We sell sheet-metal machines to job shops and to line builders that put them into their own production cells. We want an open-bed fiber laser cutting machine in our own range, about 120 a year.

1. It cuts sheets of 3000 x 1500 mm over their whole area.
2. It carries 700 kg of sheet. Heavy plate comes by crane; thin sheet is moved by hand.
3. The head traverses at 70 m/min or more in both directions of the sheet and accelerates at 0.7 g. It lifts at least 100 mm clear of the table.
4. Positions repeat within ±0.05 mm.
5. It takes the 1 kW laser source we already buy: 448 wide, 590 deep, 133 high, 45 kg, water-cooled. Its fiber has a QBH plug, can't be joined, and mustn't be bent below 100 mm radius.
6. Supply is 380 V three-phase with 12 kW connected load. Electrical equipment follows IEC 60204-1.
7. The customer supplies chiller, gases, compressed air and a fume fan on a nominal 200 mm (8 inch) hose. Fume must be drawn off where the cut is.
8. One person clears 300 kg of scrap without lifting it.
9. The bed with everything that moves on it stays within 5.2 m long, 2.9 m wide and 2.0 m high. With controls beside it, the width is 4.6 m at most.
10. The machine weighs under 4 t.
11. If a drive runs away at full speed, the machine stops without damage to its guides.
12. An emergency stop is in reach at the front, the rear and both long sides.
13. Sparks, slag and dust must not reach guides or cables. Wearing parts of the table are changed by the operator.
14. Factory cost is 30,000 euro at most, source included.

Customers run it in a closed laser area that they provide.

The designer's answer:

**What the sheet and the speed ask for**

The nozzle has to reach every edge of the sheet, so the soft limits stand 3000 x 1500 mm apart. Limit switches need room beyond them, so I take 3050 x 1530 mm of travel. At 0.7 g (6.9 m/s²) each kilogram that moves costs 6.9 N. I plan for 75 m/min, which leaves a margin over the 70 asked; the buffers don't allow more.

**Moving the head, not the sheet**

A fixed portal with a travelling table is stiff, but a 3 m sheet that passes under it needs over 6 m of floor, against 5.2 m allowed. It would also accelerate 700 kg of plate: 4.8 kN before the table's own mass. A gantry over a fixed table moves about 245 kg, an estimate still to be weighed.

A drive on one side only would push 1.7 kN about 1 m from the gantry's middle. Two guide blocks a side, 365 mm apart, would each take 1.7 x 1000 / (2 x 365) = 2.3 kN sideways at every reversal. Both sides therefore get a rack and a motor.

A ball screw along the bed loses too. At 35 mm root diameter and 3.5 m length it whirls near 540 rpm, which is 22 m/min with a 40 mm lead.

**Straight ways on a welded bed**

The bed is 28 pieces of S235 hollow section, 9.5 mm thick. Two side frames of 203 x 152 tube are 4204 mm long, with posts at most 515 mm apart and six cross tubes between them. Milling this weldment in one piece means a portal mill over 4 m long and 2 m wide. The cost limit decides against it.

Instead each side gets a separate steel pad, 3940 x 152 mm. A bar 28 mm wide is welded on it, and seats and flanks are ground together. The rail lies against one flank and the rack against the other, so neither is aligned by eye. Each pad is levelled on 20 jack screws, screwed down, and bedded in 3.2 mm of epoxy grout.

**Drives and guides**

Pinions of 30 teeth move 200 mm a turn. A 5:1 planetary reducer brings 75 m/min to 1875 rpm at the motor. One newton metre gives 0.95 x 5 / 0.0318 m = 149 N.

| Axis | Motor | Needed at 0.7 g | Available at peak |
|---|---|---|---|
| Along the bed, worse side | 850 W, 14 N m peak | 150 kg x 6.9 = 1.03 kN | 2.09 kN |
| Across | the same | 69 kg x 6.9 = 0.48 kN | 2.09 kN |
| Upright | 400 W, 3.8 N m peak | 8 kg x (9.8 + 6.9) = 0.13 kN | 2.15 kN |

The worse side is the one to which the carriage has run. Friction and rotor inertia come on top.

Size 30 rails carry the gantry, size 25 the carriage and size 15 the head. The upright axis has a 16 x 10 ball screw, which runs back under load, so its motor has a spring brake.

Rack teeth are helical and ground. Reducer plates are slotted by 3 mm to set the backlash. A timed pump oils all twelve guide blocks, the ball nut and a felt wheel at each pinion.

**The beam and its feet**

The beam is a ribbed 6063-T6 extrusion, 150 x 155 mm. A welded steel beam can be as stiff for its mass, but needs pads, stress relief and milling. The extrusion brings its seats and shoulders with it, with 0.5 mm left for grinding. With I near 29 x 10⁶ mm⁴, 69 kg in the middle of 1930 mm bends it by 0.05 mm. The height sensor takes that up.

Each gantry foot is 226 x 250 x 170 mm. Milled from solid it would start as 26 kg of aluminium. At 240 a year a sand casting in A356 with 10 mm walls pays for its pattern. Shoes, saddle and Z parts are milled from 6061-T6 plate, since their bores and rail seats need it.

Each foot turns about one pin on its shoe. The gantry is squared first and bolted tight afterwards.

**A table that is meant to wear**

There are 53 toothed steel slats, 3 mm thick, that drop into slotted carriers and lift out by hand. Loose angles roof the four bearers in the cutting field and are changed the same way. The worst bearer takes 890 of 3000 mm of sheet, about 2.0 kN. Spread over 1500 mm of a 1676 mm span, that gives 0.47 kN m, and about 30 MPa in its 76 x 38 tube, at the screw hole in the middle. Its ends rest on welded angle ledges, 6.35 mm thick and 76 mm long. At worst 1.4 kN, the table's own weight included, bears on a ledge's tip, 44 mm out: 120 MPa. Twelve ball units along the edges help hands with thin sheet.

**Fume and scrap under the cut**

A 200 mm hose at 20 m/s draws 0.63 m³/s. Spread over the whole table that is 0.14 m/s, too little to hold fume down. A duct along the middle therefore has three inlets with air-driven gates, and only the one under the head opens. That gives up to 0.4 m/s over a third of the table, less what leaks between the hoppers.

Scrap slides into three carts on castors. They are linked, and roll out together through the front doors.

**Getting an unjoined fiber to a moving head**

The source stands in a separate cabinet, because hoppers and carts fill the room under the table. The fiber and the gantry's leads cross the aisle under a floor ramp. The fiber then passes three closed cable chains, together with the head's leads and with its hoses, which come from the bed's rear. The tightest chain bends at 162 mm, against 100 allowed.

The chain across the beam must pass the carriage. It runs just behind the head housing and ends in a closed duct on the far side.

Flat bellows cover the ways, and U-shaped ones cover the beam top on both sides of the carriage. Opened for 3500 mm, with buffers pressed in, the flat ones still have 40 mm to spare.

**Stopping a runaway**

At 75 m/min the gantry holds ½ x 245 x 1.25² = 191 J. The motors add 4.18 kN x 25 mm = 104 J while the buffers close. Two buffers share this, 148 J each, or about 178 J with the rotors. With the carriage at one end, that side brings up to 117 + 52 + 30 = 199 J. Rubber throws the gantry back, so I use hydraulic buffers of 220 J, in dowelled steel blocks.

At 80 m/min that side would bring 133 + 52 + 34 = 219 J, and about 1 kg over the estimated mass would use up the rest. Thicker buffers don't fit under the way bellows. Longer ones don't fit either, since the blocks already stand within 15 mm of the pads' ends. So the servo drives themselves are limited to 75 m/min, whatever the motion card asks for. A drive that fails inside can pass its own limit, so a separate speed monitor must cut its power; the model has none yet.

An emergency stop opens the source's interlock at once and brakes the drives. After 0.5 s it cuts their power, closes the Z brake and shuts the gas.

**Covers at 120 a year**

This volume doesn't pay for press tools. Covers are laser-cut, bent, stitch-welded and powder-coated. Skirts and spark guards are joined from two blanks each.

**Order of assembly, and service**

1. Weld, stress-relieve and paint the bed; level it, then set and grout the pads.
2. Fit rails, racks, stops, table and carts.
3. Set the gantry on its shoes, square it and bolt it down; fit its rails, rack and two drives.
4. Add the carriage with its drive, then Z unit and head. Backlash is set at each drive.
5. Close the bed with skirts, way bellows, doors and rear cover, then fit its chain. Fit the head housing, then the other two chains. Beam bellows and end boxes come last.
6. Add the console, roll the cabinet beside the bed, connect it and lay the ramp.

The head is reached through a hinged door in front. Four screws hold the back of its housing, but the cable chain runs 14 mm behind it, so the chain's end has to be freed first. The oil tank hangs outside the left end box, where it is seen and filled.

**Check against the brief**

Rows 1, 5, 11 and 12 and four of the weak spots ask for changes that the model after this text doesn't have yet. All eight hold up its release.

| Need | Verdict |
|---|---|
| 1. Sheet area | Met at nominal size only, with nothing in hand: 3000 x 1500 mm within the soft limits. A sheet over size or out of place isn't reached at its edge; locating stops and more travel have to be worked out |
| 2. 700 kg | Met at rest: 120 MPa at most, in a ledge under the worst bearer, against 235; a hard crane landing is to be tested |
| 3. Speed, acceleration | Limited to 75 m/min, force in hand; to be tested |
| 3. Lift | Met: 112 mm over the slats when the limit switch trips, against 100 |
| 4. ±0.05 mm | To be tested; 3 arcmin in a reducer is 0.03 mm at the rack |
| 5. Source and fiber | Source fits. Fiber not proven: its tightest bend is drawn at 100 mm, with nothing in hand, and no guide holds it there; a wider bend or a former must be added |
| 6. Supply | Met: source 4 kW, drives 4 x 1 kW, cooling and 24 V supply 0.6 kW make 8.6 of 12 kW; 12 kW is 18 A, on a 25 A breaker; assessment to the standard still to be done |
| 7. Fume | Outlet fits; capture to be tested |
| 8. Scrap | To be tested; three full carts weigh 460 kg, about 135 N to roll at 3% |
| 9. Size | Met with the doors shut: 4.64 x 2.61 x 1.73 m, against 5.2 x 2.9 x 2.0; 4.06 of 4.6 m wide with cabinet. Open doors make it 5.42 m long; the buyer must say whether they count, and if so they must fold |
| 10. Mass | Met by estimate: about 3.5 of 4 t, still to be weighed |
| 11. Runaway | To be tested: 178 of 220 J with the carriage in the middle, about 199 J with it at one end, where 26 kg over the estimated mass would use up the rest. A block then takes 8 kN on average, 283 MPa in its unhardened 6 mm dowel if the screws slip, so the dowel must be a hardened one; dowel and screws are tested with it. The carriage brings 136 J to its own buffer; the upright axis still needs its sum, and the drives need the speed monitor named above |
| 12. Stops | Missed on all four sides: the left stop rides on the gantry and the right one sits at the front corner, so either can be over 3 m away. A rope-pull stop switch must run along each long side; its way past the travelling end boxes and chain has to be worked out. The front's button, round the right corner, is up to 2.3 m away and the rear's 1.8 m, so both ends need a second one |
| 13. Dirt, wear | Slats and shields lift out; sealing to be tested |
| 14. Cost | Not costed, which must be done before release; ground pads, stock tube, cast feet and bent sheet serve it |

Weak spots, which stay open:

- The bed is open, so the closed laser area is part of the safety. A keyed socket on the cabinet's back brings the area's door switches to the safety relay in two channels, so that an opened door stops beam and drives. With nothing plugged in, the machine doesn't start. A start button on console or cabinet would stand beside the open bed, where it could be pressed with people inside. So it comes in a wall box, which the customer mounts outside the area's door, to be pressed once nobody is inside. The door switches are wired to this box, in series with an emergency stop on it, and one lead joins it to the socket. But the start button only resets the safety relay, and the console stands inside the area, where nobody may stay to start the job. So the box needs a second button for the job, on the socket's two free poles, with a lead on to the computer. The model doesn't have this lead yet, nor the box in its list of parts.
- 850 W and 5.4 N m meet at 1500 rpm. At 1875 rpm only 4.3 N m is continuous, and peak torque there must be checked on the motor's curve.
- Grouted pads can't be levelled again, so a way to realign a moved bed on its feet has to be worked out.
- The nozzle clears the spark guards by 4 mm at its lowest point, so their drawing needs a flatness limit.
- The floor ramp is 32 mm high and lies in the aisle. Leads to the console and the bed's rear lie on the floor outside it, uncovered. People can trip there, so all leads on the floor must lie under ramps with long, shallow flanks, which take more of the aisle. Their layout has to be worked out, since the console's leads run along the aisle for 1.6 m.

design.py (build123d, millimetres) builds the pieces and their assembly, and ends with product, the parts list, where each made piece names the folder of its shop programs. Its other words: bodies: what moves as one, the first standing still; joins: how the copies of a body hold; joints: a tree, each at 0 in the pose drawn; couples: gears, screws, belts and cables; cables: drawn only; order: each copy with the way it comes from, and how far; show: about six seconds of the product at work; beside: lies by the product; slings: cloth or cord fast to two bodies; carries: the load of its use; yearly: how many are made in a year; spec: the ratings, loads, sizes and flows of such a product; drives: what moves each axis; tools: tool points with their payload; unit: two parts of one bought reducer or screw. Part 1 of 6:

FILE: design.py
"""Open-bed fiber laser cutter for 3000 x 1500 sheet: twin-rack gantry, console on an arm, separate cabinet.

x runs across the bed from its middle, y along it from just behind the front of the skirts, z up from the floor.
Machined and repeated pieces have their own datum; covers share the datum of the bed, carriage or cabinet they close.
"""
import math
from collections import defaultdict

from build123d import *


UP, DOWN, FRONT, BACK, LEFT, RIGHT = (0, 0, 1), (0, 0, -1), (0, -1, 0), (0, 1, 0), (-1, 0, 0), (1, 0, 0)
SIDES = (-1, 1)
CUT = Mode.SUBTRACT

THIN, SHEET, THICK = 1.52, 1.9, 3.04
PLATE_6, PLATE_10, PLATE_12, PLATE_20 = 6.35, 9.53, 12.7, 19.05
SEAM, PLATE_BEND_R = 0.3, 10  # root gap of a corner weld, inner radius of a bend in 6 mm plate
LEAD_IN, EDGE_R = 0.5, 8  # chamfer of a seat, rounding of a routed panel

# ISO metric screws
PITCH = {3: 0.5, 4: 0.7, 5: 0.8, 6: 1, 8: 1.25, 10: 1.5, 12: 1.75, 16: 1.5, 24: 3, 25: 1.5}
CLEAR = {3: 3.4, 4: 4.5, 5: 5.5, 6: 6.6, 8: 9, 10: 11}
CAP_HEAD = {3: 5.5, 4: 7, 5: 8.5, 6: 10, 8: 13, 10: 16}
COUNTERBORE = {4: (7.5, 4.5), 5: (9.5, 5.5), 6: (10.5, 7), 8: (14.5, 9)}
BUTTON_HEAD = {4: (7.6, 2.2), 5: (9.5, 2.75), 6: (10.5, 3.3)}
COUNTERSINK = {8: 18}
HEX_KEY = {3: 2.5, 4: 3, 5: 4, 6: 5, 8: 6, 10: 8}
CLINCH = {3: (4.2, 6.3, 1.5), 4: (5.4, 7.9, 2), 5: (6.4, 8.7, 2), 6: (8.7, 11, 4)}  # hole, body, height
NUT = {4: (7, 3.2), 6: (10, 5.2), 24: (36, 21.5)}  # flats, height
STUD_FLANGE, STUD_L = 0.8, 12
WASHER = (20, 10.5, 2)  # ISO 7089 M10
# Dowels: half of each is pressed into one piece, and the other piece slips over it
DOWEL_D, PIVOT_D, DOWEL_L, PRESS_FIT, SLIP_FIT = 6, 8, 24, -0.03, 0.02
DOWEL_FLOAT, DOWEL_SLOT_DEPTH = 2, DOWEL_L / 2 + 1  # slot for the second dowel of a pair on the carriage

# The soft limits keep the head within 3000 x 1500; the limit switches trip 3 beyond them.
Y_RANGE = (-425, 2625)
CARRIAGE_X, X_REACH = 680, 765
X_RANGE = (-X_REACH - CARRIAGE_X, X_REACH - CARRIAGE_X)
Z_STROKE, FOCUS_STROKE = 120, 10
Z_DIP = 5  # of the stroke lies under the slats' tips, for a worn table; the nozzle still clears the spark guards
OVERRUN = 0.5  # from the end of a range to its buffer

# Profile rails: width, height, waist, screw, hole pitch, counterbore depth
RAIL = {30: (28, 26, 20.5, 8, 80, 12), 25: (23, 22, 16.6, 6, 60, 9), 15: (15, 15, 11, 4, 60, 5.3)}
# Their blocks: height over the seat, gap, width, length, steel length, hole square, thread, thread depth
BLOCK = {30: (45, 6, 60, 97.4, 70, 40, 8, 10), 25: (40, 5.5, 48, 84, 58, 35, 6, 8), 15: (28, 4.3, 34, 61.4, 39.4, 26, 4, 5)}
RAIL_L = {30: 3640, 25: 1900, 15: 360}

# Helical rack and pinion, module 2, 200 mm a turn
RACK_SIDE, RACK_LINE, RACK_HOLES, RACK_HOLE_Y, RACK_BORES, HELIX = 24, 22, 125, 9, (7, 11), 19.53
MODULE, TEETH, FEED = 2, 30, 200
TOOTH_PITCH, PINION_R = FEED / TEETH, FEED / (2 * math.pi)
PINION_W, PINION_DROP, PINION_BOLTS = 26, 81, 40
# Flange-output planetary reducer size 90 and 130-frame servo
RATIO, REDUCER_PILOT, REDUCER_BOLTS, REDUCER_FLANGE, REDUCER_H, OUTPUT_DROP = 5, 90, 109, 7, 92, 30
SERVO_SIDE, SERVO_PILOT, SERVO_BOLTS, SERVO_FLANGE, SERVO_SHAFT = 130, 110, 145, 12, 19
SERVO_SOCKETS, SOCKET_REACH, PLUG_L, ADAPTER_Z, ADAPTER_BOLTS = (70, 119), 80, 40, 66, 76
MESH_T, MESH_BOLTS, MESH_SHIFT, DRIVE_OPENING = 12, 104, 3, 96  # reducer plate, slotted to set the backlash
FELT_D, FELT_W, FELT_AXLE, FELT_REACH = 46, 24, (16, 18), 57  # felt wheel that oils a pinion, and through it the rack

# Bed weldment
FRAME_X, TUBE_W, TUBE_H, TUBE_WALL, TUBE_R = 970, 203.2, 152.4, 9.525, 19
FRAME_IN, FRAME_OUT = FRAME_X - TUBE_W / 2, FRAME_X + TUBE_W / 2
BED_FRONT, BED_REAR, BED_LOW, BED_TOP = -170, 4034, 145, 630
BED_L, POST_L = BED_REAR - BED_FRONT, BED_TOP - BED_LOW - 2 * TUBE_H
CROSS_Z = (BED_LOW + BED_TOP) / 2
CROSS_TOP = CROSS_Z + TUBE_H / 2
ZONE_PITCH = 1030
STATIONS = (*(-68 + k * ZONE_PITCH for k in range(4)), 3477, 3932)
ZONES = tuple(y + ZONE_PITCH / 2 for y in STATIONS[:3])
VENT_D, PLUG_WELD_D, STIFFENER_PLAY, FINGER_HOLE = 7, 14, 0.7, 30
STIFFENERS_Y = tuple(y - s * (TUBE_W - TUBE_WALL) / 2 for y, s in zip((STATIONS[0], STATIONS[-1]), SIDES))
PAD_X, PAD_Y, PAD_W, PAD_BAR, PAD_T, GROUT = 966, (-140, 3800), 152.4, 22.225, 21.8, 3.2
PAD_SCREWS_X, PAD_SCREW_PITCH, JACK_AHEAD, JACK_L, DATUM_T, DATUM_PLUGS = (FRAME_X - 29, FRAME_X + 29), 420, 40, 16, 4.762, 140
SEAT_Z = BED_TOP + GROUT + PAD_T
Y_RAIL_X, Y_RAIL_MID, Y_RACK_X, Y_RACK_START, Y_RACKS = 913, 1820, 955, 215, (1000, 1000, 1000, 500)
Y_STOP_X, DATUM_X = 1010, (Y_RAIL_X + RAIL[30][0] / 2, Y_RACK_X)
AIR_PIPES_X = tuple(170 - 12 * k for k in range(6))
END_PLATE_IN, END_PLATE_TOP, END_SCREW_X, END_SCREW_Z = 760, 716, 780, (200, 420, 640)
FEET_X, FEET_Y, SOLE_X, SOLE_W = 1040, (-30, 1470, 2970, 3815), (900, 1125), 160
SOLE_Z = BED_LOW - PLATE_20
MOUNT_SIDE, MOUNT_BOLTS = 101.6, 76

# Limit switches, strikers, stop blocks and hydraulic buffers, two at each end for the gantry and one for the carriage.
# The buffers stop an axis from full speed while its drives still push
BUFFER_D, BUFFER_L, BUFFER_STROKE, BUFFER_CAP, BUFFER_SEAT = 25, 100, 25, (14, 10), 40
STOP_W, STOP_H, STOP_L, STOP_DOWEL, STOP_SCREWS = 38.1, 31.75, 105, 80, 28
STOP_AT = BUFFER_CAP[1] + BUFFER_STROKE + BUFFER_L - BUFFER_SEAT  # from a buffer's tip to its block
STRIKER_SIDE, STRIKER_L, STRIKER_SCREWS = 34.925, 50, 26
SWITCH_SCREWS, SWITCH_SEAT, SWITCH_H, SWITCH_GAP = 11, 5, 8, 2
SWITCH_EYE, SWITCH_TAIL = 14, 8  # from its screws to the sensing spot, and to the lead
Y_TRIP, X_TRIP, Z_TRIP = 22, 12, 3  # a switch trips this far before its buffer

# Hoppers, fume duct and scrap carts
SLOPE = ((FRAME_IN, 548), (FRAME_IN, 505), (610, 295))
SLOPE_L, RIDGE_W, RIDGE_H, RIDGE_X = 872, 110, 95, (190, 860)
DUCT_W, DUCT_WALL, DUCT_H, DUCT_Y = 360, 62, 132, (350, 3340)
DUCT_L = DUCT_Y[1] - DUCT_Y[0]
INLET_W, INLET_L, GATE_L, GATE_STROKE, GATE_DROP, GUIDE_L = 300, 80, 100, 100, 30, 230
GATE_PLAY, GATE_TAB_Y, LUG_Y, LUG_SCREWS, ROD_L = 1, 65, 195, (48, 22), 138
OUTLET_D, OUTLET_WALL, OUTLET_Y, OUTLET_Z, OUTLET_END = 203.2, 3.175, 3215, 205, 4290
CART_W, CART_L, CART_H, CART_TRACK, CART_BASE = 1300, 1000, 165, 1100, 800
CASTOR_H, CASTOR_PAD = 120 - PLATE_12, 60
CART_GUIDE, CART_PLAY, CART_STOP_L, ANGLE_WALL = 50.8, 10, 150, 3.175
CART_GUIDE_Y = (STATIONS[0] - TUBE_H / 2, STATIONS[3] + TUBE_H / 2)
LINK_W, LINK_SPAN, LINK_DROP = 120, 44, 32

# Slat table
TABLE_Z, SLAT_L, SLAT_H, SLAT_TOOTH, SLAT_DEPTH, SLAT_PITCH = 725, 1520, 85, 40, 30, 53
BEARER_W, BEARER_H, BEARER_WALL, BEARER_R, BEARER_L, BEARER_TOP = 38.1, 76.2, 4.76, 8, 1724, 680
BEARER_LOW = BEARER_TOP - BEARER_H
SLAT_START, BEARER_ROWS = 32, (1, 8, 23, 37)
BEARERS_Y = (*(SLAT_START + k * SLAT_PITCH for k in BEARER_ROWS), 3030, 3960)
SLATS_Y = tuple(SLAT_START + k * SLAT_PITCH for k in range(57) if k not in BEARER_ROWS)
CARRIERS_X, CARRIER_FRONT, CARRIER_Z, SLOT_W = (-740, -250, 250, 740), 22, (570, 690), 3.6
SHIELD_SIDE, SHIELD_TOP = 38.1, 716
LEDGE_SIDE, LEDGE_L, LEDGE_SCREW_X, LEDGE_HOLE = 50.8, 76, 838, 7
GUARD_X, GUARD_TOP, GUARD_FOOT, GUARD_SCREW_X = (768, 844), 716, 866, 854
BALLS_X, BALLS_Y, BALL_SCREWS = 818, tuple(225 + k * 563 for k in range(6)), 48
DECK_W, DECK_SCREWS_X, DECK_FOOT = 1528, (-600, 0, 600), 15

# Skirts and way covers
SKIRT_X, SKIRT_TOP, SKIRT_R, SKIRT_Y = 1130, 722, 25, (-20, 3980)
SPLICE_Y = 1980  # skirts and spark guards are stitch-welded from two blanks that fit the laser
SPLICED = ((SKIRT_Y[0], SPLICE_Y), (SPLICE_Y, SKIRT_Y[1]))
SKIRT_LIP_X, SKIRT_LIP_Z, SKIRT_HEM_X, SKIRT_BEND_R = FRAME_OUT + PLATE_10, 662, 1085, 2
TABS_Y, TAB_W, TAB_Z, TAB_SCREW_Z = (200, 1400, 2620, 3880), 50.8, (570, 686), 675
HEM_SCREW_X, HEM_SCREW_DY, MOUNT_REACH = 1105, 55, SKIRT_X - SHEET - FRAME_OUT
WAY_X, WAY_W, WAY_TOP, WAY_FOLD, WAY_FRAME, WAY_TONGUE = 962, 226, 720, 30, 10, 1.5
WAY_SCREWS, WAY_SCREW_Z, WAY_FOLDS = 116, 708, 68  # opens to 3540 and shuts to 170; with the buffers pressed in, Y asks 3500 and 195

# Front and rear covers
CORNER_X, CORNER_Z, CORNER_R = 1142, (100, 733), 40
CREASE_X, CORNER_FRONT, CORNER_EDGE_Y, CORNER_SOLE_Y = 900, -300, -256, -100
CORNER_SLANT = math.degrees(math.atan2(CORNER_EDGE_Y - CORNER_FRONT, CORNER_X - CREASE_X))
LOUVRES, LOUVRE_L, LOUVRE_W, LOUVRE_PITCH, LOUVRE_AT = 7, 80, 9, 23.5, (130, 240)
FRONT_X, FRONT_Y = 807, -340
HOOD_Z, HOOD_R, HOOD_REAR, HOOD_SCREWS_Y, HOOD_SCREW_Z = (708, 752), 20, -75, (-275, -210), 718
DOOR_Z, DOOR_R, DOOR_DEPTH, DOOR_GAP, DOOR_SWING = (127, 705), 35, 38, 1.5, 95
DOOR_W, DOOR_H = FRONT_X - DOOR_GAP, DOOR_Z[1] - DOOR_Z[0]
VENT_HOLE, VENT_PITCH, VENT_COUNT, VENT_AT = 8.5, (24, 12.5), (28, 9), (393, 116)
PULL_W, PULL_H, PULL_AT = 28, 125, (45, 291)
HINGE_D, HINGE_L, HINGE_LEAF, DOOR_HINGES_Z = 10, 50, 20, (230, 620)
CATCH_X, CATCH_SCREWS, CATCH_H, CATCH_DROP = 45, 30, 18.1, 70
CATCH_Y = FRONT_Y + SHEET + CATCH_H
TRIM_X, TRIM_W, TRIM_Z, TRIM_T, TRIM_R, TRIM_SCREWS = 846, 54, (170, 655), 20, 35, 380
REAR_Y, REAR_TOP, REAR_SOLE_X, REAR_BRACKET_X, REAR_FLANGE = 4245, 738, 1000, 900, 45
REAR_SCREW_X = REAR_BRACKET_X + 28
UNIONS = {"oxygen": (560, 300), "nitrogen": (620, 300), "air": (680, 300), "water in": (740, 300), "water out": (800, 300)}
UNION_D, GAS_VALVES_AT, REGULATOR_AT, AIR_VALVES_AT, FLOW_SWITCH_AT = 14, (590, 470), (420, 470), (250, 470), (750, 470)
CORNER_STOP_AT, REAR_STOP_AT, BOX_STOP_AT = (-130, 648), (-700, 648), (1196, 900)  # emergency stops on the machine

# Gantry
BEAM_Y, BEAM_W, BEAM_H, BEAM_L, BEAM_LOW = 670, 150, 155, 2164, 895
BEAM_TOP = BEAM_LOW + BEAM_H
BEAM_WALLS, BEAM_RIB = (24, 7, 13, 14), 5  # front, back, floor, roof
RAIL_PAD, RAIL_RECESS, SHOULDER, SHOULDER_RELIEF, BEAM_STOCK, FOOT_SEAT_X = (40, 5), (60, 10), (5, 4), 1.5, 0.5, 850
TOP_RAIL_Y, FRONT_RAIL_Z, X_RACK_Y, X_RACKS, X_STOP_Y = 635, 985, 706, (2000,), 681
FRONT_RAIL_Y = BEAM_Y - BEAM_W / 2 + RAIL_RECESS[1]
SHOE_X, SHOE_Y, SHOE_T = (850, 1073), (495, 965), 25
SHOE_Z = SEAT_Z + BLOCK[30][0]
SHOE_TOP = SHOE_Z + SHOE_T
Y_BLOCKS, Y_STRIKERS, Y_DRIVE = (545, 910), (525, 940), (Y_RACK_X + RACK_LINE + PINION_R, 865)
APRON_X, APRON_Y, APRON_OPENING = (849, 1104), (465, 995), (1082, 543, 932)
WIPER_X, WIPER_Y, WIPER_T = 1128, (425, 1010), 4
APRON_SCREWS_X, APRON_SCREWS_Y, APRON_Z = (WAY_X - 90, WAY_X + 90), (SHOE_Y[0] + 15, SHOE_Y[1] - 15), SHOE_TOP + WAY_TONGUE
FOOT_X, FOOT_BASE, FOOT_CROWN, FOOT_WALL, FOOT_ROOF = 965, (226, 250), (217, 120), 10, 16
FOOT_H = BEAM_LOW - SHOE_TOP
POCKET_W, POCKET_FLOOR, POCKET_BACK = 100, 40, 72
FOOT_BOLTS, FOOT_HOLE, BEAM_BOLTS, PIVOT_FLOAT = (56, 176), 12.5, (150, 56), 3
SCREW_FLOAT = 3  # of the far screws of a long sheet in their slots
FASCIA_Y, FASCIA_X, FASCIA_TOP, FASCIA_SCREW_Y, FASCIA_SCREWS_X = 535, 882, 1065, 610, (-780, -390, 0, 390, 780)
HAT_Y, HAT_Z, HAT_FOOT, HAT_BOLTS = (575, 765), (872, 1122), 32, [(s * 62, z) for s in SIDES for z in (6.5, 148)]
HOOD_COVER = (540, 758, 1066, 1133)  # beam bellows: front, rear, hem, top
CUFF = 20  # last fold of a bellows, which its maker bonds to the fixed end frame
COVER_FOLD, COVER_FOLDS = 24, 45  # opens to 1800 and shuts to 120; with the buffers pressed in, X asks 1710 and 130
COVER_FRAME, COVER_SEAMS, COVER_SCREWS_Y, COVER_SCREW_Z = 6, (4, 9, 14, 18, 22), (595, 720), 1107.5
BOX_X, BOX_Y, BOX_Z, BOX_R = (913, 1265), (508, 1045), (840, 1140), 14
BOX_NOTCH, BOX_INNER_X, BOX_STEP_Y, BOX_SILL = (1049, 1099), 946, 770, 1095
BOX_PORT = (1196, 1073, 116, 40)  # cable entry: x, z, width, height
CAP_OUT, CAP_Y, CAP_Z, CAP_R, CAP_LIP = 1305, (530, 1040), (872, 1102), 6, 26
CAP_SCREWS_Y, CAP_SCREWS_Z = (556, 784, 1000), (889, 1085)
INSERT_W, INSERT_H, INSERT_T = 28, 206, 6
BEACON_AT, BEACON_NECK = (1150, 648), 22
OILER_AT, Y_OIL_HOLES, FELT_HOLE_X = (1045, 1010), (812, 836), 892
DISTRIBUTOR, DISTRIBUTOR_SCREWS, OUTLET_PITCH = (70, 16, 14), 58, 8

# Carriage, x from its middle
SADDLE_T, SADDLE_Y, HOUSING_W = 25, (515, 842), 300
SADDLE_W = HOUSING_W - 2 * THIN
SADDLE_Z = BEAM_TOP + RAIL_PAD[1] + BLOCK[25][0]
SADDLE_TOP = SADDLE_Z + SADDLE_T
X_BLOCKS, X_DRIVE_Y = (-95, 95), X_RACK_Y + RACK_LINE + PINION_R
X_OIL_HOLES, FRONT_OIL_Y, X_FELT_HOLE, X_DISTRIBUTOR_Y, Z_DISTRIBUTOR_AT = (-25, 25), 574, 95, 605, (-72, 1143)
LEG_W, LEG_T, LEG_LOW, LEG_SCREWS_X = 260, 20, 950, (-112, -40, 40, 112)
LEG_FACE = FRONT_RAIL_Y - BLOCK[25][0] - LEG_T
GUSSET_X, GUSSET_SIZE, GUSSET_SCREWS_Y, GUSSET_SCREWS_Z = 88, (94, 170), (570, 594), (1160, 1270)
BASE_W, BASE_T, BASE_Z, CHANNEL_W, CHANNEL_D, BASE_SCREWS_X = 200, 38, (900, 1300), 60.1, 20, (-88, -20, 20, 88)
Z_SHOULDER, LEG_DOWELS, BASE_DOWELS, BRIDGE_DOWELS = 2.5, 116, 150, 74
BASE_FACE = SADDLE_Y[0] - BASE_T
CHANNEL_Y = BASE_FACE + CHANNEL_D
Z_RAIL_X, Z_RAIL_MID, Z_BLOCKS = 60, 1095, (1075, 1235)
Z_LANDS = 2 * Z_RAIL_X - RAIL[15][0]
DOG_Z, DOG_SCREWS, Z_SWITCH_X = (1180, 1210), 16, 89
Z_SWITCHES = (DOG_Z[0] - Z_STROKE + Z_TRIP + SWITCH_EYE, DOG_Z[1] - Z_TRIP + SWITCH_EYE)
SCREW_Y, SCREW_D, SCREW_LEAD, SCREW_Z = CHANNEL_Y - 25, 16, 10, (992, 1230)
SUPPORT_BOLTS, SUPPORT_SEAT, FIXED_L, FREE_L = 46, 30, 25, 20  # BK12 and BF12 supports
NUT_D, NUT_BOLTS, NUT_FLANGE, NUT_L, Z_BUFFER_L = 28, 38, 10, 57, 30
NUT_Z = SCREW_Z[1] - Z_BUFFER_L - OVERRUN - NUT_FLANGE
NUT_BLOCK, NUT_BLOCK_BOLTS = (56, 44, 40), (42, 24)
BRIDGE_W, BRIDGE_T, BRIDGE_FRONT, BRIDGE_BOLTS = 120, 15, 441, (96, 18)
Z_SERVO_SIDE, Z_SERVO_PILOT, Z_SERVO_BOLTS, Z_SERVO_SHAFT, Z_SERVO_FLANGE, Z_SOCKETS = 60, 50, 70, 14, 8, (46, 100, 73)  # power, encoder, brake
Z_SERVO_Z, Z_SOCKET_REACH = BASE_Z[1] + BRIDGE_T, Z_SERVO_SIDE / 2 + 15
SLIDE_W, SLIDE_T, SLIDE_Z = 164, 12, (1000, 1285)
SLIDE_BACK = BASE_FACE - BLOCK[15][0]
SLIDE_FACE = SLIDE_BACK - SLIDE_T
OPTIC_Y, TIP_Z = 400, TABLE_Z + Z_STROKE - Z_DIP
HEAD_W, HEAD_BODY, HEAD_BOLTS, HEAD_BOLTS_Z, HEAD_EAR = 80, (90, 360), (104, 100), 260, 10  # heights over the nozzle tip
HEAD_SOCKET, LENS_Z, DRAWER_Z = 405, 150, 108
HEAD_PORTS = {"head control": (-31, -24), "water in": (31, -24), "water out": (31, 12), "gas": (-31, 12)}
HOUSING_Y, HOUSING_TOP, HOUSING_HEMS = (450, 1010), 1479, ((504, 900), (856, 1085), (1010, 1110))
HOUSING_SEAM, HOUSING_SCREW_Y, HOUSING_PORT, RIB_W, RIBS_Y = 1450, 810, (790, 1400), 36, (525, 720)
LID_SCREWS_Z, LID_GAP = (1140, 1350), 2
LID_SEAT = HOUSING_Y[1] - THIN
WALL_END = LID_SEAT - SHEET
HATCH_Y, HATCH_Z, HATCH_R, HATCH_HINGES_Z, HATCH_SWING = (342, 448), (888, 1510), 24, (1315, 1440), 120
BROW = (220, 340, 12, 1295)  # raised panel: width, height, thickness, middle
CHIN_W, CHIN_Z, PANEL_R, PANEL_T = 200, (957, 1125), 24, 3
WINDOW = ((-102, 1106), (-102, 1078), (0, 1002), (102, 1078), (102, 1106))
CHEEK = (102, 353, 8, 1103)
LATCH_Y, LATCH_Z, LATCH_REACH, HOOK_Z = 462, 1338, 26, (5.6, 8.6)
MAGNET_D, MAGNET_H, MAGNET_TAB, MAGNET_Z = 20, 6, (32, 60), 1250

# Cable chains: width, height, outer radius
Y_CHAIN, X_CHAIN, Z_CHAIN, CHAIN_WALL, CHAIN_PITCH, CHAIN_SCREWS, CHAIN_END = (116, 55, 190), (116, 55, 212), (90, 60, 234), 7, 65, 50, 22
CHAIN_LIFT = 120  # height up to which a bow counts to its lying run
CHAIN_TONGUE = 52  # the Z chain's fixed bracket reaches down to where a driver passes through the housing's rear frame
ARM_Z = APRON_Z + THIN
Y_BOW, Y_CHAIN_ENDS = (1232, 590, ARM_Z - Y_CHAIN[2]), (1980, 965)
# The X bow rolls at half the speed of the carriage, which overtakes it: so it lies just behind the housing,
# and its upper run ends in a duct on the far side
X_BOW, X_CHAIN_ENDS = (314, 1082, 1240), (402, CARRIAGE_X + 400)
Z_BOW, Z_CHAIN_ENDS = (0, 608, 1496), (1435, 1375, 1440)
Z_CHAIN_SCREW_Z = Z_CHAIN_ENDS[0] - CHAIN_TONGUE + CHAIN_END
POST_TOP, POST_SCREWS_X, POST_FOOT = 1435, (-55, 0, 55), 140
LOOP_X, LOOP_Y, LOOP_H, LOOP_RADII = (357, 520), (720, 1146), 80, (250, 60)  # chain duct: mouth and tip, front and back
LOOP_TOP = X_BOW[2] + X_CHAIN[2]
LOOP_LOW = LOOP_TOP - LOOP_H
LOOP_SPACERS, SPACER_THREAD = ((178, 742), (178, 982), (390, 930), (488, 1114)), 12
STRAP_W, STRAP_Z, STRAP_SCREW_Z = 76, (1258, 1425), 1272
Y_TRAY, Y_TRAY_OUT, Y_TRAY_H, TRAY_MOUNTS_Y, TRAY_MOUNT_Z = (170, 2200), 1305, 100, (ZONES[0], STATIONS[1], STATIONS[2]), 380
X_TRAY_L, X_TRAY_OUT, X_TRAY_LOW, X_TRAY_LIP, X_TRAY_SCREW_Z = 1800, 1150, 920, 35, 1000
X_TRAY_WALL, X_TRAY_FLOOR = BEAM_Y + BEAM_W / 2 + SHEET, X_BOW[2] - X_CHAIN[2] - SHEET
TRAY_RIBS_X, TRAY_RIB_SCREWS = (-650, 0, 650), 80
X_TRAY_SCREWS_X = tuple(x + s * TRAY_RIB_SCREWS / 2 for x in TRAY_RIBS_X for s in SIDES)

# Console
ARM_Y, ARM_AXIS_Z, ARM_SIDE, ARM_WALL, SOCKET_SIDE, ELBOW_L, SOCKET_DEPTH = 145, 245, 57.15, 3.175, 73, 108, 50
WALL_FLANGE, COLUMN_X, DESK_Z, SET_SCREWS_AT, SOCKET_PLAY = 14, 1640, 808, (14, 36), 0.6
DESK_TOP, DESK_PORT = DESK_Z + PLATE_6, (COLUMN_X, ARM_Y + 11, 28)
DESK_X, DESK_Y, DESK_BOLTS = (1593, 2035), (20, 260), (56, 100)
KEYBOARD_AT, MOUSE_AT = (1752, 92), (1975, 90)
SCREEN_X, SCREEN_FOOT, SCREEN_SIZE, SCREEN_TILT, VESA, VESA_UP = 1760, (170, 917), (265, 480, 30), 20, 75, 190
STAND_W, STAND_SCREW_Y = 120, 224

# Cabinet, from the middle of its front at floor level
CABINET_AT = (2445, 600)
CAB_W, CAB_D, CAB_Z, CAB_SOLE_R, CAB_TOP_R, CAB_RIM = 606, 970, (120, 1467), 60, 90, 27
CROWN_W, CROWN_Z, CROWN_R, CROWN_PROUD = 480, (1331, 1580), 110, 20
CAB_DOOR_Z, CAB_DOOR_R, CAB_HINGES_Z, CAB_PULL_AT = (322, 1328), 35, (450, 1200), (200, 820)
CAB_OPENING, LOCK_DROP, TONGUE_L = (424, 345, 1305), 42, 28
SEAL_W, SEAL_FOOT, SEAL_H = 12, 12, 19.6  # the locked door squeezes the bulb by a fifth
SIDE_DOOR = (950, 200, 1322)
SIDE_LAP, SIDE_PULL_AT = 22, (195, 835)
DOOR_TUBE, DOOR_TUBE_WALL, DOOR_TUBE_R, DOOR_RAIL_L, DOOR_STILES, SILL_PLAY, SIDE_SCREW_PITCH = 19.05, 1.6, 3, 886, 760, 0.5, 320
DOOR_STILE_L = SIDE_DOOR[2] - SIDE_DOOR[1] - 2 * (SIDE_LAP + SILL_PLAY + DOOR_TUBE)
CAB_STOP_AT, BUTTON_HOLE = (190, 1358), 22.3
CAB_LOUVRES, CAB_LOUVRE_L, CAB_LOUVRE_PITCH, CAB_LOUVRE_Z = 6, 200, 20, 235
CAB_TRACKS, CAB_WHEELBASE, PLINTH = (330, 440), 770, (480, 830)
RUNNER_SIDE, RUNNER_X, RUNNERS_Z, RUNNER_SCREWS = 19.05, 230, (250, 1010, 1080), 630
PANEL_SIZE, SHELF_SIZE = (700, 796), (490, 690)
COOLER_Z, COOLER_BOLTS, COOLER_PORTS, ENTRY_Z, ENTRY = 860, (280, 560), (220, 150, 300), 260, (300, 50)
GLAND_AT, GLAND_D, MAINS_D, MAINS_PLUG = (-215, 388), 32, 16, (62, 170)
ISOLATOR_AT, ISOLATOR, ISOLATOR_SCREWS, ISOLATOR_PLATE = (GLAND_AT[0], 900), (60, 70, 90), 48, 4
HOSE_UNION_D, SOURCE_UNIONS, CHILLER_AT, AREA_AT = 22, ((200, 1130), (200, 1190)), (200, 1000), (200, 940)
LOOM_TURN_Y, LOOM_R, RAMP_START, RAMP, RAMP_CHANNEL = 2900, 170, 2030, (156, 32), (108, 22)  # the loom's way over the floor
EARTH_AT, STUD_X, STUD_Z, SIDE_STUD_Z, EARTH_LOOP = (300, -330), -190, 480, 540, 380
COMB_SIZE, COMB_DROP = (420, 45), 10
# Equipment: width, height, depth, pitch of its two screws
DRIVE, COMPUTER, HEIGHT_UNIT, SUPPLY = (70, 160, 180, 176), (210, 160, 70, 176), (120, 100, 50, 116), (97, 159, 30, 175)
SOURCE, GAS_VALVES, REGULATOR, AIR_VALVES, OILER = (448, 590, 133, 610), (110, 70, 60, 86), (50, 100, 50, 116), (95, 70, 45, 86), (90, 130, 75, 146)
FLOW_SWITCH = (60, 60, 40, 76)
DRIVES_AT = tuple((-270 + k * 90, 250) for k in range(4))
COMPUTER_AT, HEIGHT_UNIT_AT, SUPPLY_AT, BOARD_AT, EAR = (200, 250), (250, 0), (-250, -10), (0, 0), 2
DIN_V, DIN_L, DIN_SCREWS = -230, 500, 470
BREAKER, SAFETY_RELAY, TERMINALS = (54, 85, 72, -190), (45, 100, 115, -15), (150, 50, 45, 120)  # the last is its place
CONTACTORS = tuple((45, 80, 86, u) for u in (-130, -80))
CONTACTOR_LOOP = 130  # width and drop of the loop in the feeder that joins them
BOARD_SIZE, BOARD_BOLTS, BOARD_T, STANDOFF = (180, 100), (170, 90), 1.6, 10
LIMIT_INPUTS = tuple(axis + end for axis in ("X", "Y left", "Y right", "Z") for end in "-+")
ALARM_INPUTS = {"oxygen": -52, "nitrogen": -36, "flow": 36, "chiller": 52}
BOARD_PLUGS = {
    **{name: (16 * (k - 4 + k // 4), 42) for k, name in enumerate(LIMIT_INPUTS)}, "control": (0, 2),
    **{name: (u, 18) for name, u in ALARM_INPUTS.items()},
    **{name: (u, -42) for name, u in (("24 V", -70), ("brake", -50), ("beacon", -34), ("oil", -18), ("gas", 17), ("gates", 42), ("pressure", 68))},
}


# ---------------------------------------------------------------- features

def mid(span):
    return (span[0] + span[1]) / 2


def length(span):
    return span[1] - span[0]


def square(dx, dy, z=0, at=(0, 0)):
    """Four points on a rectangle."""
    return [(at[0] + i * dx / 2, at[1] + j * dy / 2, z) for i in SIDES for j in SIDES]


def ring(d, count, z=0, start=45, at=(0, 0)):
    """Points on a bolt circle."""
    turns = [math.radians(start + k * 360 / count) for k in range(count)]
    return [(at[0] + d / 2 * math.cos(a), at[1] + d / 2 * math.sin(a), z) for a in turns]


def row(span, pitch, end=10):
    """Places at one pitch, centred on a length."""
    count = int((span - 2 * end) // pitch) + 1
    return [(k - (count - 1) / 2) * pitch for k in range(count)]


def rail_holes(size):
    return row(RAIL_L[size], RAIL[size][4])


def rack_dowels(lengths):
    """Places along a row of racks. A shoulder aligns each rack, so one pin in its middle takes the thrust."""
    return [sum(lengths[:k]) + reach / 2 for k, reach in enumerate(lengths)]


def facing(points, way=UP):
    """Places whose z axis looks along way."""
    return [Location(Plane(origin=p, z_dir=way)) for p in points]


def across(y):
    """The x-z plane at y; extrusions from it run toward the front."""
    return Plane.XZ.offset(-y)


def block(xs, ys, zs, mode=Mode.ADD):
    with Locations((mid(xs), mid(ys), mid(zs))):
        Box(abs(length(xs)), abs(length(ys)), abs(length(zs)), mode=mode)


def about(width, middle=0):
    return (middle - width / 2, middle + width / 2)


def patch(us, vs, radius=0, mode=Mode.ADD):
    with Locations((mid(us), mid(vs))):
        if radius:
            RectangleRounded(abs(length(us)), abs(length(vs)), radius, mode=mode)
        else:
            Rectangle(abs(length(us)), abs(length(vs)), mode=mode)


def rod(d, zs, at=(0, 0), mode=Mode.ADD):
    with Locations((*at, mid(zs))):
        Cylinder(d / 2, abs(length(zs)), mode=mode)


def bosses(points, d, height, way=UP):
    with Locations(*facing(points, way)):
        Cylinder(d / 2, height, align=(Align.CENTER, Align.CENTER, Align.MIN))


def holes(points, d, depth, way=UP):
    """Holes into a face that looks along way; a through thread is such a hole at its major diameter."""
    with Locations(*facing(points, way)):
        Cylinder(d / 2, depth, align=(Align.CENTER, Align.CENTER, Align.MAX), mode=CUT)


def tapped(points, d, depth, way=UP):
    """Blind threads; the tap drill runs three pitches deeper."""
    holes(points, d, depth, way)
    holes(points, round(d - PITCH[d], 1), depth + 3 * PITCH[d], way)


def counterbored(points, d, depth, way=UP):
    holes(points, CLEAR[d], depth, way)
    holes(points, *COUNTERBORE[d], way)


def countersunk(points, d, depth):
    holes(points, CLEAR[d], depth)
    with Locations(*points):
        Cone(CLEAR[d] / 2, COUNTERSINK[d] / 2, (COUNTERSINK[d] - CLEAR[d]) / 2, align=(Align.CENTER, Align.CENTER, Align.MAX), mode=CUT)


def dowel_seats(points, way=UP, wall=0):
    """Reamed holes that dowels are pressed into: blind, or through a wall that thick."""
    holes(points, DOWEL_D + PRESS_FIT, wall or DOWEL_L / 2 + 2, way)


def dowel_holes(points, depth, way=UP):
    holes(points, DOWEL_D + SLIP_FIT, depth, way)


def dowel_hole_and_slot(pitch, y, thickness):
    """For two dowels along x under a plate: the hole places it, and the slot clocks it whatever their true distance."""
    dowel_holes([(-pitch / 2, y, thickness)], thickness)
    with BuildSketch(mode=Mode.PRIVATE) as slot, Locations((pitch / 2, y)):
        SlotCenterToCenter(DOWEL_FLOAT, DOWEL_D + SLIP_FIT)
    along_z(slot.sketch, (0, DOWEL_SLOT_DEPTH), CUT)


def outline(*corners):
    """A polygon; a corner (u, v, r) is rounded."""
    points = [c[:2] for c in corners]
    clockwise = sum(a[0] * b[1] - a[1] * b[0] for a, b in zip(points, points[1:] + points[:1])) < 0
    with BuildSketch(mode=Mode.PRIVATE) as sketch:
        Polygon(*(points[::-1] if clockwise else points), align=None)
        for u, v, radius in (c for c in corners if len(c) == 3):
            fillet(sketch.vertices().sort_by_distance((u, v, 0))[0], radius)
    return sketch.sketch


def folded(t, *corners):
    """Section of a folded sheet that lies to the left of the line; a corner (u, v, r) has that inner radius, the others t."""
    points = [Vector(c[:2]) for c in corners]
    ways = [(b - a).normalized() for a, b in zip(points, points[1:])]
    near, far = [], []
    for k, (corner, point) in enumerate(zip(corners, points)):
        before, after = ways[max(k - 1, 0)], ways[min(k, len(ways) - 1)]
        other = point + Vector(0, 0, 1).cross(before + after) * (t / (1 + before.dot(after)))
        radius, turn = corner[2] if len(corner) == 3 else t, before.cross(after).Z
        radii = ((), ()) if abs(turn) < 1e-9 else ((radius + t,), (radius,)) if turn > 0 else ((radius,), (radius + t,))
        near.append((point.X, point.Y, *radii[0]))
        far.append((other.X, other.Y, *radii[1]))
    return outline(*near, *far[::-1])


def along_x(section, xs, mode=Mode.ADD):
    """Extrudes a section drawn in (y, z)."""
    extrude(Plane.YZ.offset(xs[0]) * section, amount=length(xs), dir=RIGHT, mode=mode)


def along_y(section, ys, mode=Mode.ADD):
    """Extrudes a section drawn in (x, z)."""
    extrude(across(ys[0]) * section, amount=length(ys), dir=BACK, mode=mode)


def along_z(section, zs, mode=Mode.ADD):
    """Extrudes a section drawn in (x, y)."""
    extrude(Plane.XY.offset(zs[0]) * section, amount=length(zs), dir=UP, mode=mode)


def rounded(us, vs, radius):
    return outline((us[0], vs[0], radius), (us[1], vs[0], radius), (us[1], vs[1], radius), (us[0], vs[1], radius))


def hollow_section(w, h, wall, radius):
    with BuildSketch(mode=Mode.PRIVATE) as section:
        RectangleRounded(w, h, radius)
        RectangleRounded(w - 2 * wall, h - 2 * wall, radius - wall, mode=CUT)
    return section.sketch


def handed(part, side):
    """The right-hand piece as built, or its mirror image for the left."""
    return part if side > 0 else mirror(part, Plane.YZ, mode=Mode.PRIVATE)


def stop_faces(strikers, travel):
    """Where the two buffers of an axis begin, each with the way that leads on to its block."""
    return [(strikers[k] + travel[k] + s * (STRIKER_L / 2 + OVERRUN), s) for k, s in enumerate(SIDES)]


Y_STOPS, X_STOPS = stop_faces(Y_STRIKERS, Y_RANGE), stop_faces((CARRIAGE_X, CARRIAGE_X), X_RANGE)


# ---------------------------------------------------------------- bed weldment

def pad_screws(xs, z, y=mid(PAD_Y)):
    """Rows of screws along a rail pad whose middle lies at y."""
    return [(x, y + v, z) for x in xs for v in row(length(PAD_Y), PAD_SCREW_PITCH)]


def make_top_tube():
    with BuildPart() as tube:
        along_y(hollow_section(TUBE_W, TUBE_H, TUBE_WALL, TUBE_R), (0, BED_L))
        holes([(0, 2 * TUBE_W, -TUBE_H / 2)], VENT_D, TUBE_WALL, DOWN)
        holes(pad_screws(about(length(PAD_SCREWS_X)), TUBE_H / 2, mid(PAD_Y) - BED_FRONT), 8, TUBE_WALL)
    return tube.part


def make_bottom_tube(side):
    with BuildPart() as tube:
        along_y(hollow_section(TUBE_W, TUBE_H, TUBE_WALL, TUBE_R), (0, BED_L))
        holes([(FEET_X - FRAME_X, y - BED_FRONT, -TUBE_H / 2) for y in FEET_Y], 28, TUBE_WALL, DOWN)  # room for the levelling screws
    return handed(tube.part, side)


def make_tube_stiffener():
    """Bulkhead in each end of a side tube, in line with the inner wall of the corner post."""
    w, h = (side - 2 * TUBE_WALL for side in (TUBE_W, TUBE_H))
    with BuildPart() as stiffener:
        with BuildSketch(Plane.XZ):
            patch(about(w - 2 * STIFFENER_PLAY), (-h / 2, h / 2 - 2 * STIFFENER_PLAY), TUBE_R)
            Circle(FINGER_HOLE / 2, mode=CUT)
        extrude(amount=PLATE_10 / 2, both=True)
    return stiffener.part


def make_post():
    with BuildPart() as post:
        along_z(hollow_section(TUBE_W, TUBE_W, TUBE_WALL, TUBE_R), (0, POST_L))
    return post.part


def make_cross_tube():
    with BuildPart() as tube:
        along_x(hollow_section(TUBE_H, TUBE_H, TUBE_WALL, TUBE_R), about(2 * FRAME_IN))
        holes([(0, 0, -TUBE_H / 2)], VENT_D, TUBE_WALL, DOWN)
        holes([(x, TUBE_H / 2, 0) for x in AIR_PIPES_X], VENT_D, TUBE_H, BACK)  # carry the gates' air pipes
    return tube.part


def make_rail_pad(side):
    """Seat of a Y rail, its rack and its stops. No mill here takes the welded bed, so the pad is ground on its own,
    levelled on jack screws over the tube's distortion and bedded in epoxy"""
    rack_mid, rack_x = Y_RACK_START + sum(Y_RACKS) / 2, Y_RACK_X + RACK_HOLE_Y
    stops = [y + s * (STOP_AT + STOP_DOWEL) for y, s in Y_STOPS]
    with BuildPart() as pad, Locations((-PAD_X, -mid(PAD_Y))):
        block(about(PAD_W, PAD_X), PAD_Y, (0, PAD_T))
        block(DATUM_X, PAD_Y, (0, PAD_BAR))
        holes(pad_screws(PAD_SCREWS_X[:1], PAD_BAR), CLEAR[8], PAD_BAR)
        countersunk(pad_screws(PAD_SCREWS_X[1:], PAD_T), 8, PAD_T)
        holes(pad_screws(PAD_SCREWS_X, PAD_BAR, mid(PAD_Y) + JACK_AHEAD), 8, PAD_BAR)
        tapped([(Y_RAIL_X, Y_RAIL_MID + y, PAD_T) for y in rail_holes(30)], 8, 14)
        tapped([(rack_x, rack_mid + y, PAD_T) for y in row(sum(Y_RACKS), RACK_HOLES)], 6, 15)
        tapped([(Y_STOP_X, v, PAD_T) for y in stops for v in about(STOP_SCREWS, y)], 8, 15)
        tapped([(x, y + s * (SWITCH_EYE - Y_TRIP), PAD_T) for y, s in Y_STOPS for x in about(SWITCH_SCREWS, Y_STOP_X)], 3, 8)
        dowel_seats([(rack_x, Y_RACK_START + y, PAD_T) for y in rack_dowels(Y_RACKS)] + [(Y_STOP_X, y, PAD_T) for y in stops])
    return handed(pad.part, side)


def make_datum_bar():
    """Plug-welded on a rail pad and ground with it; the rail lies against one flank and the rack against the other."""
    with BuildPart() as bar:
        block(about(length(DATUM_X)), about(length(PAD_Y)), (0, DATUM_T))
        countersunk(pad_screws([0], DATUM_T, 0), 8, DATUM_T)
        holes(pad_screws([0], DATUM_T, JACK_AHEAD), CLEAR[8], DATUM_T)
        holes([(0, y, DATUM_T) for y in row(length(PAD_Y) - DATUM_PLUGS, DATUM_PLUGS)], PLUG_WELD_D, DATUM_T)
    return bar.part


def make_grout():
    with BuildPart() as grout:
        block(about(PAD_W, PAD_X), PAD_Y, (0, GROUT))
        holes([p for ahead in (0, JACK_AHEAD) for p in pad_screws(PAD_SCREWS_X, GROUT, mid(PAD_Y) + ahead)], CLEAR[8], GROUT)
    return grout.part


def make_end_plate():
    """Closes the tubes of a side frame and carries a way cover and a corner cover."""
    with BuildPart() as plate:
        with BuildSketch():
            patch((END_PLATE_IN, FRAME_OUT), (BED_LOW, END_PLATE_TOP), 5)
            patch((0, GUARD_X[1]), (BEARER_TOP, HOOD_Z[1]), 5, CUT)  # clears the hood
        extrude(amount=PLATE_10)
        holes([(END_SCREW_X, z, PLATE_10) for z in END_SCREW_Z], 6, PLATE_10)
        holes([(x, WAY_SCREW_Z, PLATE_10) for x in about(WAY_SCREWS, WAY_X)], CLEAR[5], PLATE_10)
    return plate.part


def make_sole_plate():
    with BuildPart() as plate:
        with BuildSketch():
            patch((SOLE_X[0] - FEET_X, SOLE_X[1] - FEET_X), about(SOLE_W), 10)
        extrude(amount=PLATE_20)
        holes([(0, 0, PLATE_20)], 24, PLATE_20)
        holes([(HEM_SCREW_X - FEET_X, HEM_SCREW_DY, PLATE_20)], CLEAR[6], PLATE_20)
    return plate.part


def make_skirt_tab():
    with BuildPart() as tab:
        with BuildSketch():
            patch(about(TAB_W), (TAB_Z[0] - TAB_SCREW_Z, TAB_Z[1] - TAB_SCREW_Z), 4)
            Circle(CLEAR[6] / 2, mode=CUT)
        extrude(amount=PLATE_10)
    return tab.part


def make_mounting_block():
    """Bridges frame and skirt where the chain tray and the console arm are bolted on."""
    with BuildPart() as mount:
        block(about(MOUNT_SIDE), about(MOUNT_SIDE), (0, MOUNT_REACH))
        tapped(square(MOUNT_BOLTS, MOUNT_BOLTS, MOUNT_REACH), 8, 16)
    return mount.part


def make_ledge():
    with BuildPart() as ledge:
        block((0, LEDGE_SIDE), about(LEDGE_L), (0, PLATE_6))
        block((0, PLATE_6), about(LEDGE_L), (0, LEDGE_SIDE))
        holes([(FRAME_IN - LEDGE_SCREW_X, 0, 0)], 6, PLATE_6, DOWN)
    return ledge.part


def make_rear_bracket():
    reach = REAR_Y - SHEET - BED_REAR - PLATE_10
    with BuildPart() as bracket:
        along_z(folded(THICK, (REAR_FLANGE, reach), (0, reach), (0, 0), (REAR_FLANGE, 0)), about(length(END_SCREW_Z[::2]) + 60))
        holes([(REAR_SCREW_X - REAR_BRACKET_X, reach, z - END_SCREW_Z[1]) for z in END_SCREW_Z], CLINCH[5][0], THICK, BACK)
    return bracket.part


# ---------------------------------------------------------------- hoppers, fume duct, carts

def make_hopper_slope():
    with BuildPart() as slope:
        along_y(folded(THICK, *SLOPE[::-1]), about(SLOPE_L))
    return slope.part


def make_hopper_ridge():
    with BuildPart() as ridge:
        along_x(folded(THICK, (RIDGE_W / 2, 0), (RIDGE_W / 2, 30), (0, RIDGE_H), (-RIDGE_W / 2, 30), (-RIDGE_W / 2, 0)), about(length(RIDGE_X)))
    return ridge.part


def lug_screws(y, z):
    return [(x, y + LUG_SCREWS[1], z) for x in about(LUG_SCREWS[0])]


def make_duct_floor():
    with BuildPart() as floor:
        with BuildSketch():
            patch(about(DUCT_W), (0, DUCT_L))
            with Locations(*[(0, y - DUCT_Y[0]) for y in ZONES]):
                RectangleRounded(INLET_W, INLET_L, 8, mode=CUT)
            with Locations((0, OUTLET_Y - DUCT_Y[0])):
                Circle(OUTLET_D / 2 - OUTLET_WALL, mode=CUT)
        extrude(amount=THICK)
        holes([p for y in ZONES for p in lug_screws(y + LUG_Y - DUCT_Y[0], THICK)], CLINCH[5][0], THICK)
    return floor.part


DUCT_GABLE = ((DUCT_W / 2, 0), (DUCT_W / 2, DUCT_WALL), (0, DUCT_H), (-DUCT_W / 2, DUCT_WALL), (-DUCT_W / 2, 0))


def make_duct_roof():
    with BuildPart() as roof:
        along_y(folded(THICK, *DUCT_GABLE), (0, DUCT_L))
    return roof.part


def make_duct_cap():
    with BuildPart() as cap:
        along_y(outline(*DUCT_GABLE), (0, THICK))
    return cap.part


def make_outlet_tube(reach):
    """One leg of the mitred fume elbow; the mitre crosses the axis at the origin."""
    with BuildPart() as tube:
        rod(OUTLET_D, (-OUTLET_D, reach))
        rod(OUTLET_D - 2 * OUTLET_WALL, (-OUTLET_D, reach), mode=CUT)
        split(bisect_by=Plane(origin=(0, 0, 0), z_dir=(-1, 0, 1)))
    return tube.part


def make_outlet_neck():
    return make_outlet_tube(CROSS_TOP - OUTLET_Z)


def make_outlet_pipe():
    return make_outlet_tube(OUTLET_END - OUTLET_Y)


def make_gate_guide():
    drop = 2 * THICK + GATE_PLAY
    with BuildPart() as guide:
        along_y(folded(THICK, (-28, -drop), (THICK, -drop), (THICK, 30)), about(GUIDE_L))
    return guide.part


def make_fume_gate():
    """Slides under an inlet of the duct; the cylinder's rod screws into its tab and is locked by a nut."""
    with BuildPart() as gate:
        block(about(DUCT_W - 2 * THICK - 1), about(GATE_L), (-THICK, 0))
        along_x(folded(THICK, (GATE_TAB_Y, -GATE_DROP - 15), (GATE_TAB_Y, 0), (0, 0)), about(40))
        holes([(0, GATE_TAB_Y, GATE_PLAY - GATE_DROP)], 6, THICK, BACK)
    return gate.part


def make_cylinder_lug():
    with BuildPart() as lug:
        along_x(folded(THICK, (LUG_SCREWS[1] + 12, GATE_DROP), (-THICK, GATE_DROP), (-THICK, -20)), about(LUG_SCREWS[0] + 22))
        holes([(0, 0, 0)], 16.3, THICK, BACK)  # M16 x 1.5 nose of an ISO 6432 cylinder
        holes(lug_screws(0, GATE_DROP), CLEAR[5], THICK)
    return lug.part


def make_cart_tub():
    with BuildPart() as tub:
        along_y(folded(THICK, (-CART_W / 2, CART_H), (-CART_W / 2, 0), (CART_W / 2, 0), (CART_W / 2, CART_H)), about(CART_L))
    return tub.part


def make_cart_end():
    with BuildPart() as end:
        with BuildSketch(Plane.XZ):
            patch(about(CART_W), (0, CART_H), 2 * THICK)
            with Locations(*[(x, CART_H - 35) for x in about(500)]):
                SlotOverall(120, 30, mode=CUT)  # hand holes
        extrude(amount=THICK)
    return end.part


def make_castor_pad():
    with BuildPart() as pad:
        along_z(rounded(about(CASTOR_PAD), about(CASTOR_PAD), 6), (0, PLATE_12))
        holes([(0, 0, PLATE_12)], 12, PLATE_12)
    return pad.part


def make_cart_link():
    """Drops over the end walls of two carts, so that the front one draws the others out through the doors."""
    half = LINK_SPAN / 2
    with BuildPart() as link:
        along_x(folded(THICK, (half, -LINK_DROP), (half, THICK), (-half, THICK), (-half, -LINK_DROP)), about(LINK_W))
    return link.part


def make_angle(side, reach):
    """Rolled angle along x, with its heel on the axis."""
    with BuildPart() as angle:
        block(about(reach), (0, side), (0, ANGLE_WALL))
        block(about(reach), (0, ANGLE_WALL), (0, side))
    return angle.part


def make_cart_guide():
    return make_angle(CART_GUIDE, length(CART_GUIDE_Y))


def make_cart_stop():
    return make_angle(CART_GUIDE, CART_STOP_L)


# ---------------------------------------------------------------- table

def make_table_bearer():
    with BuildPart() as bearer:
        along_x(hollow_section(BEARER_W, BEARER_H, BEARER_WALL, BEARER_R), about(BEARER_L))
        holes([(s * LEDGE_SCREW_X, 0, -BEARER_H / 2) for s in SIDES], LEDGE_HOLE, BEARER_WALL, DOWN)  # drilled with the ledges, after welding
        holes([(s * LEDGE_SCREW_X, 0, BEARER_H / 2) for s in SIDES], COUNTERBORE[8][0], BEARER_WALL)  # lets screw and driver in
        holes([(x, 0, BEARER_H / 2) for x in (-GUARD_SCREW_X, *DECK_SCREWS_X, GUARD_SCREW_X)], 5, BEARER_WALL)
    return bearer.part

def make_bearer_shield():
    """Wearing roof over a bearer in the cutting field; it takes the beam, sheds the slag and is changed with the slats."""
    return make_angle(SHIELD_SIDE, SLAT_L)


def make_slat_carrier():
    with BuildPart() as carrier:
        with BuildSketch(Plane.YZ):
            patch((CARRIER_FRONT, BEARERS_Y[4] - BEARER_W / 2), CARRIER_Z)
            with Locations(*[(y, TABLE_Z - SLAT_H / 2) for y in SLATS_Y]):
                Rectangle(SLOT_W, SLAT_H, mode=CUT)
            with Locations(*[(y, BEARER_TOP) for y in BEARERS_Y[:4]]):
                Rectangle(BEARER_W + 2 * SEAM, 2 * BEARER_H, mode=CUT)
            with Locations(*[(y, SHIELD_TOP - SHIELD_SIDE * math.sqrt(2)) for y in BEARERS_Y[:4]]):  # V seats of the shields
                Polygon((0, 0), (SHIELD_SIDE, SHIELD_SIDE), (-SHIELD_SIDE, SHIELD_SIDE), align=None, mode=CUT)
        extrude(amount=PLATE_6 / 2, both=True)
    return carrier.part


def make_slat():
    tips = row(SLAT_L, SLAT_TOOTH)
    teeth = [p for x in tips for p in ((x - SLAT_TOOTH / 2, SLAT_H - SLAT_DEPTH), (x - 1.5, SLAT_H), (x + 1.5, SLAT_H))]
    with BuildPart() as slat:
        along_y(outline(*teeth, (SLAT_L / 2, SLAT_H - SLAT_DEPTH), (SLAT_L / 2, 0), (-SLAT_L / 2, 0)), about(THICK))
    return slat.part


def make_spark_guard(side, tail=False):
    inner, outer = GUARD_X
    with BuildPart() as guard:
        along_y(folded(THICK, (GUARD_FOOT, BEARER_TOP + THICK), (outer, BEARER_TOP + THICK), (outer, GUARD_TOP), (inner, GUARD_TOP), (inner, BEARER_TOP)), SPLICED[tail])
        holes([(GUARD_SCREW_X, y, BEARER_TOP + THICK) for y in BEARERS_Y], CLEAR[5], THICK)
        holes([(BALLS_X, v, GUARD_TOP) for y in BALLS_Y for v in about(BALL_SCREWS, y)], CLEAR[4], THICK)
    return handed(guard.part, side)


def make_rear_deck():
    half, rise = length(BEARERS_Y[4:]) / 2, GUARD_TOP - BEARER_TOP
    top, foot = half - DECK_FOOT, half + DECK_FOOT
    with BuildPart() as deck:
        along_x(folded(THICK, (foot, THICK), (top, THICK), (top, rise), (-top, rise), (-top, THICK), (-foot, THICK)), about(DECK_W))
        holes([(x, s * half, THICK) for x in DECK_SCREWS_X for s in SIDES], CLEAR[5], THICK)
    return deck.part


# ---------------------------------------------------------------- covers of the bed

def tray_screws(x):
    return [(x, v, TRAY_MOUNT_Z + MOUNT_BOLTS / 2) for y in TRAY_MOUNTS_Y for v in about(MOUNT_BOLTS, y)]


def arm_screws(x):
    return [(x, y, z) for y in about(MOUNT_BOLTS, ARM_Y) for z in about(MOUNT_BOLTS, ARM_AXIS_Z)]


def make_skirt(side, tail=False):
    with BuildPart() as skirt:
        along_y(folded(SHEET, (SKIRT_HEM_X, BED_LOW), (SKIRT_X, BED_LOW, SKIRT_BEND_R), (SKIRT_X, SKIRT_TOP, SKIRT_R), (SKIRT_LIP_X, SKIRT_TOP, SKIRT_BEND_R), (SKIRT_LIP_X, SKIRT_LIP_Z)), SPLICED[tail])
        holes([(SKIRT_LIP_X, y, TAB_SCREW_Z) for y in TABS_Y], CLINCH[6][0], SHEET, LEFT)
        holes([(HEM_SCREW_X, y + HEM_SCREW_DY, BED_LOW) for y in FEET_Y], CLINCH[6][0], SHEET, DOWN)
        if side > 0:
            holes(tray_screws(SKIRT_X) + arm_screws(SKIRT_X), CLEAR[8], SHEET, RIGHT)
    return handed(skirt.part, side)


CORNER_PLANE = Plane(origin=(CREASE_X, CORNER_FRONT, 0), x_dir=Vector(RIGHT).rotate(Axis.Z, CORNER_SLANT), z_dir=Vector(FRONT).rotate(Axis.Z, CORNER_SLANT))
CORNER_SEAT = BED_FRONT - PLATE_10


def make_corner_band(side):
    low, top = CORNER_Z
    with BuildPart() as band:
        along_y(folded(THIN, (FRONT_X, low), (CORNER_X, low, CORNER_R), (CORNER_X, top, CORNER_R), (FRONT_X, top)), (CORNER_FRONT, SKIRT_Y[0]))
        split(bisect_by=CORNER_PLANE, keep=Keep.BOTTOM)
        block((FRONT_X, FEET_X + 40), (CORNER_SOLE_Y, 0), about(10, low), CUT)  # clears the levelling foot
        if side > 0:
            holes([(CORNER_X, *CORNER_STOP_AT)], BUTTON_HOLE, THIN, RIGHT)
    return handed(band.part, side)
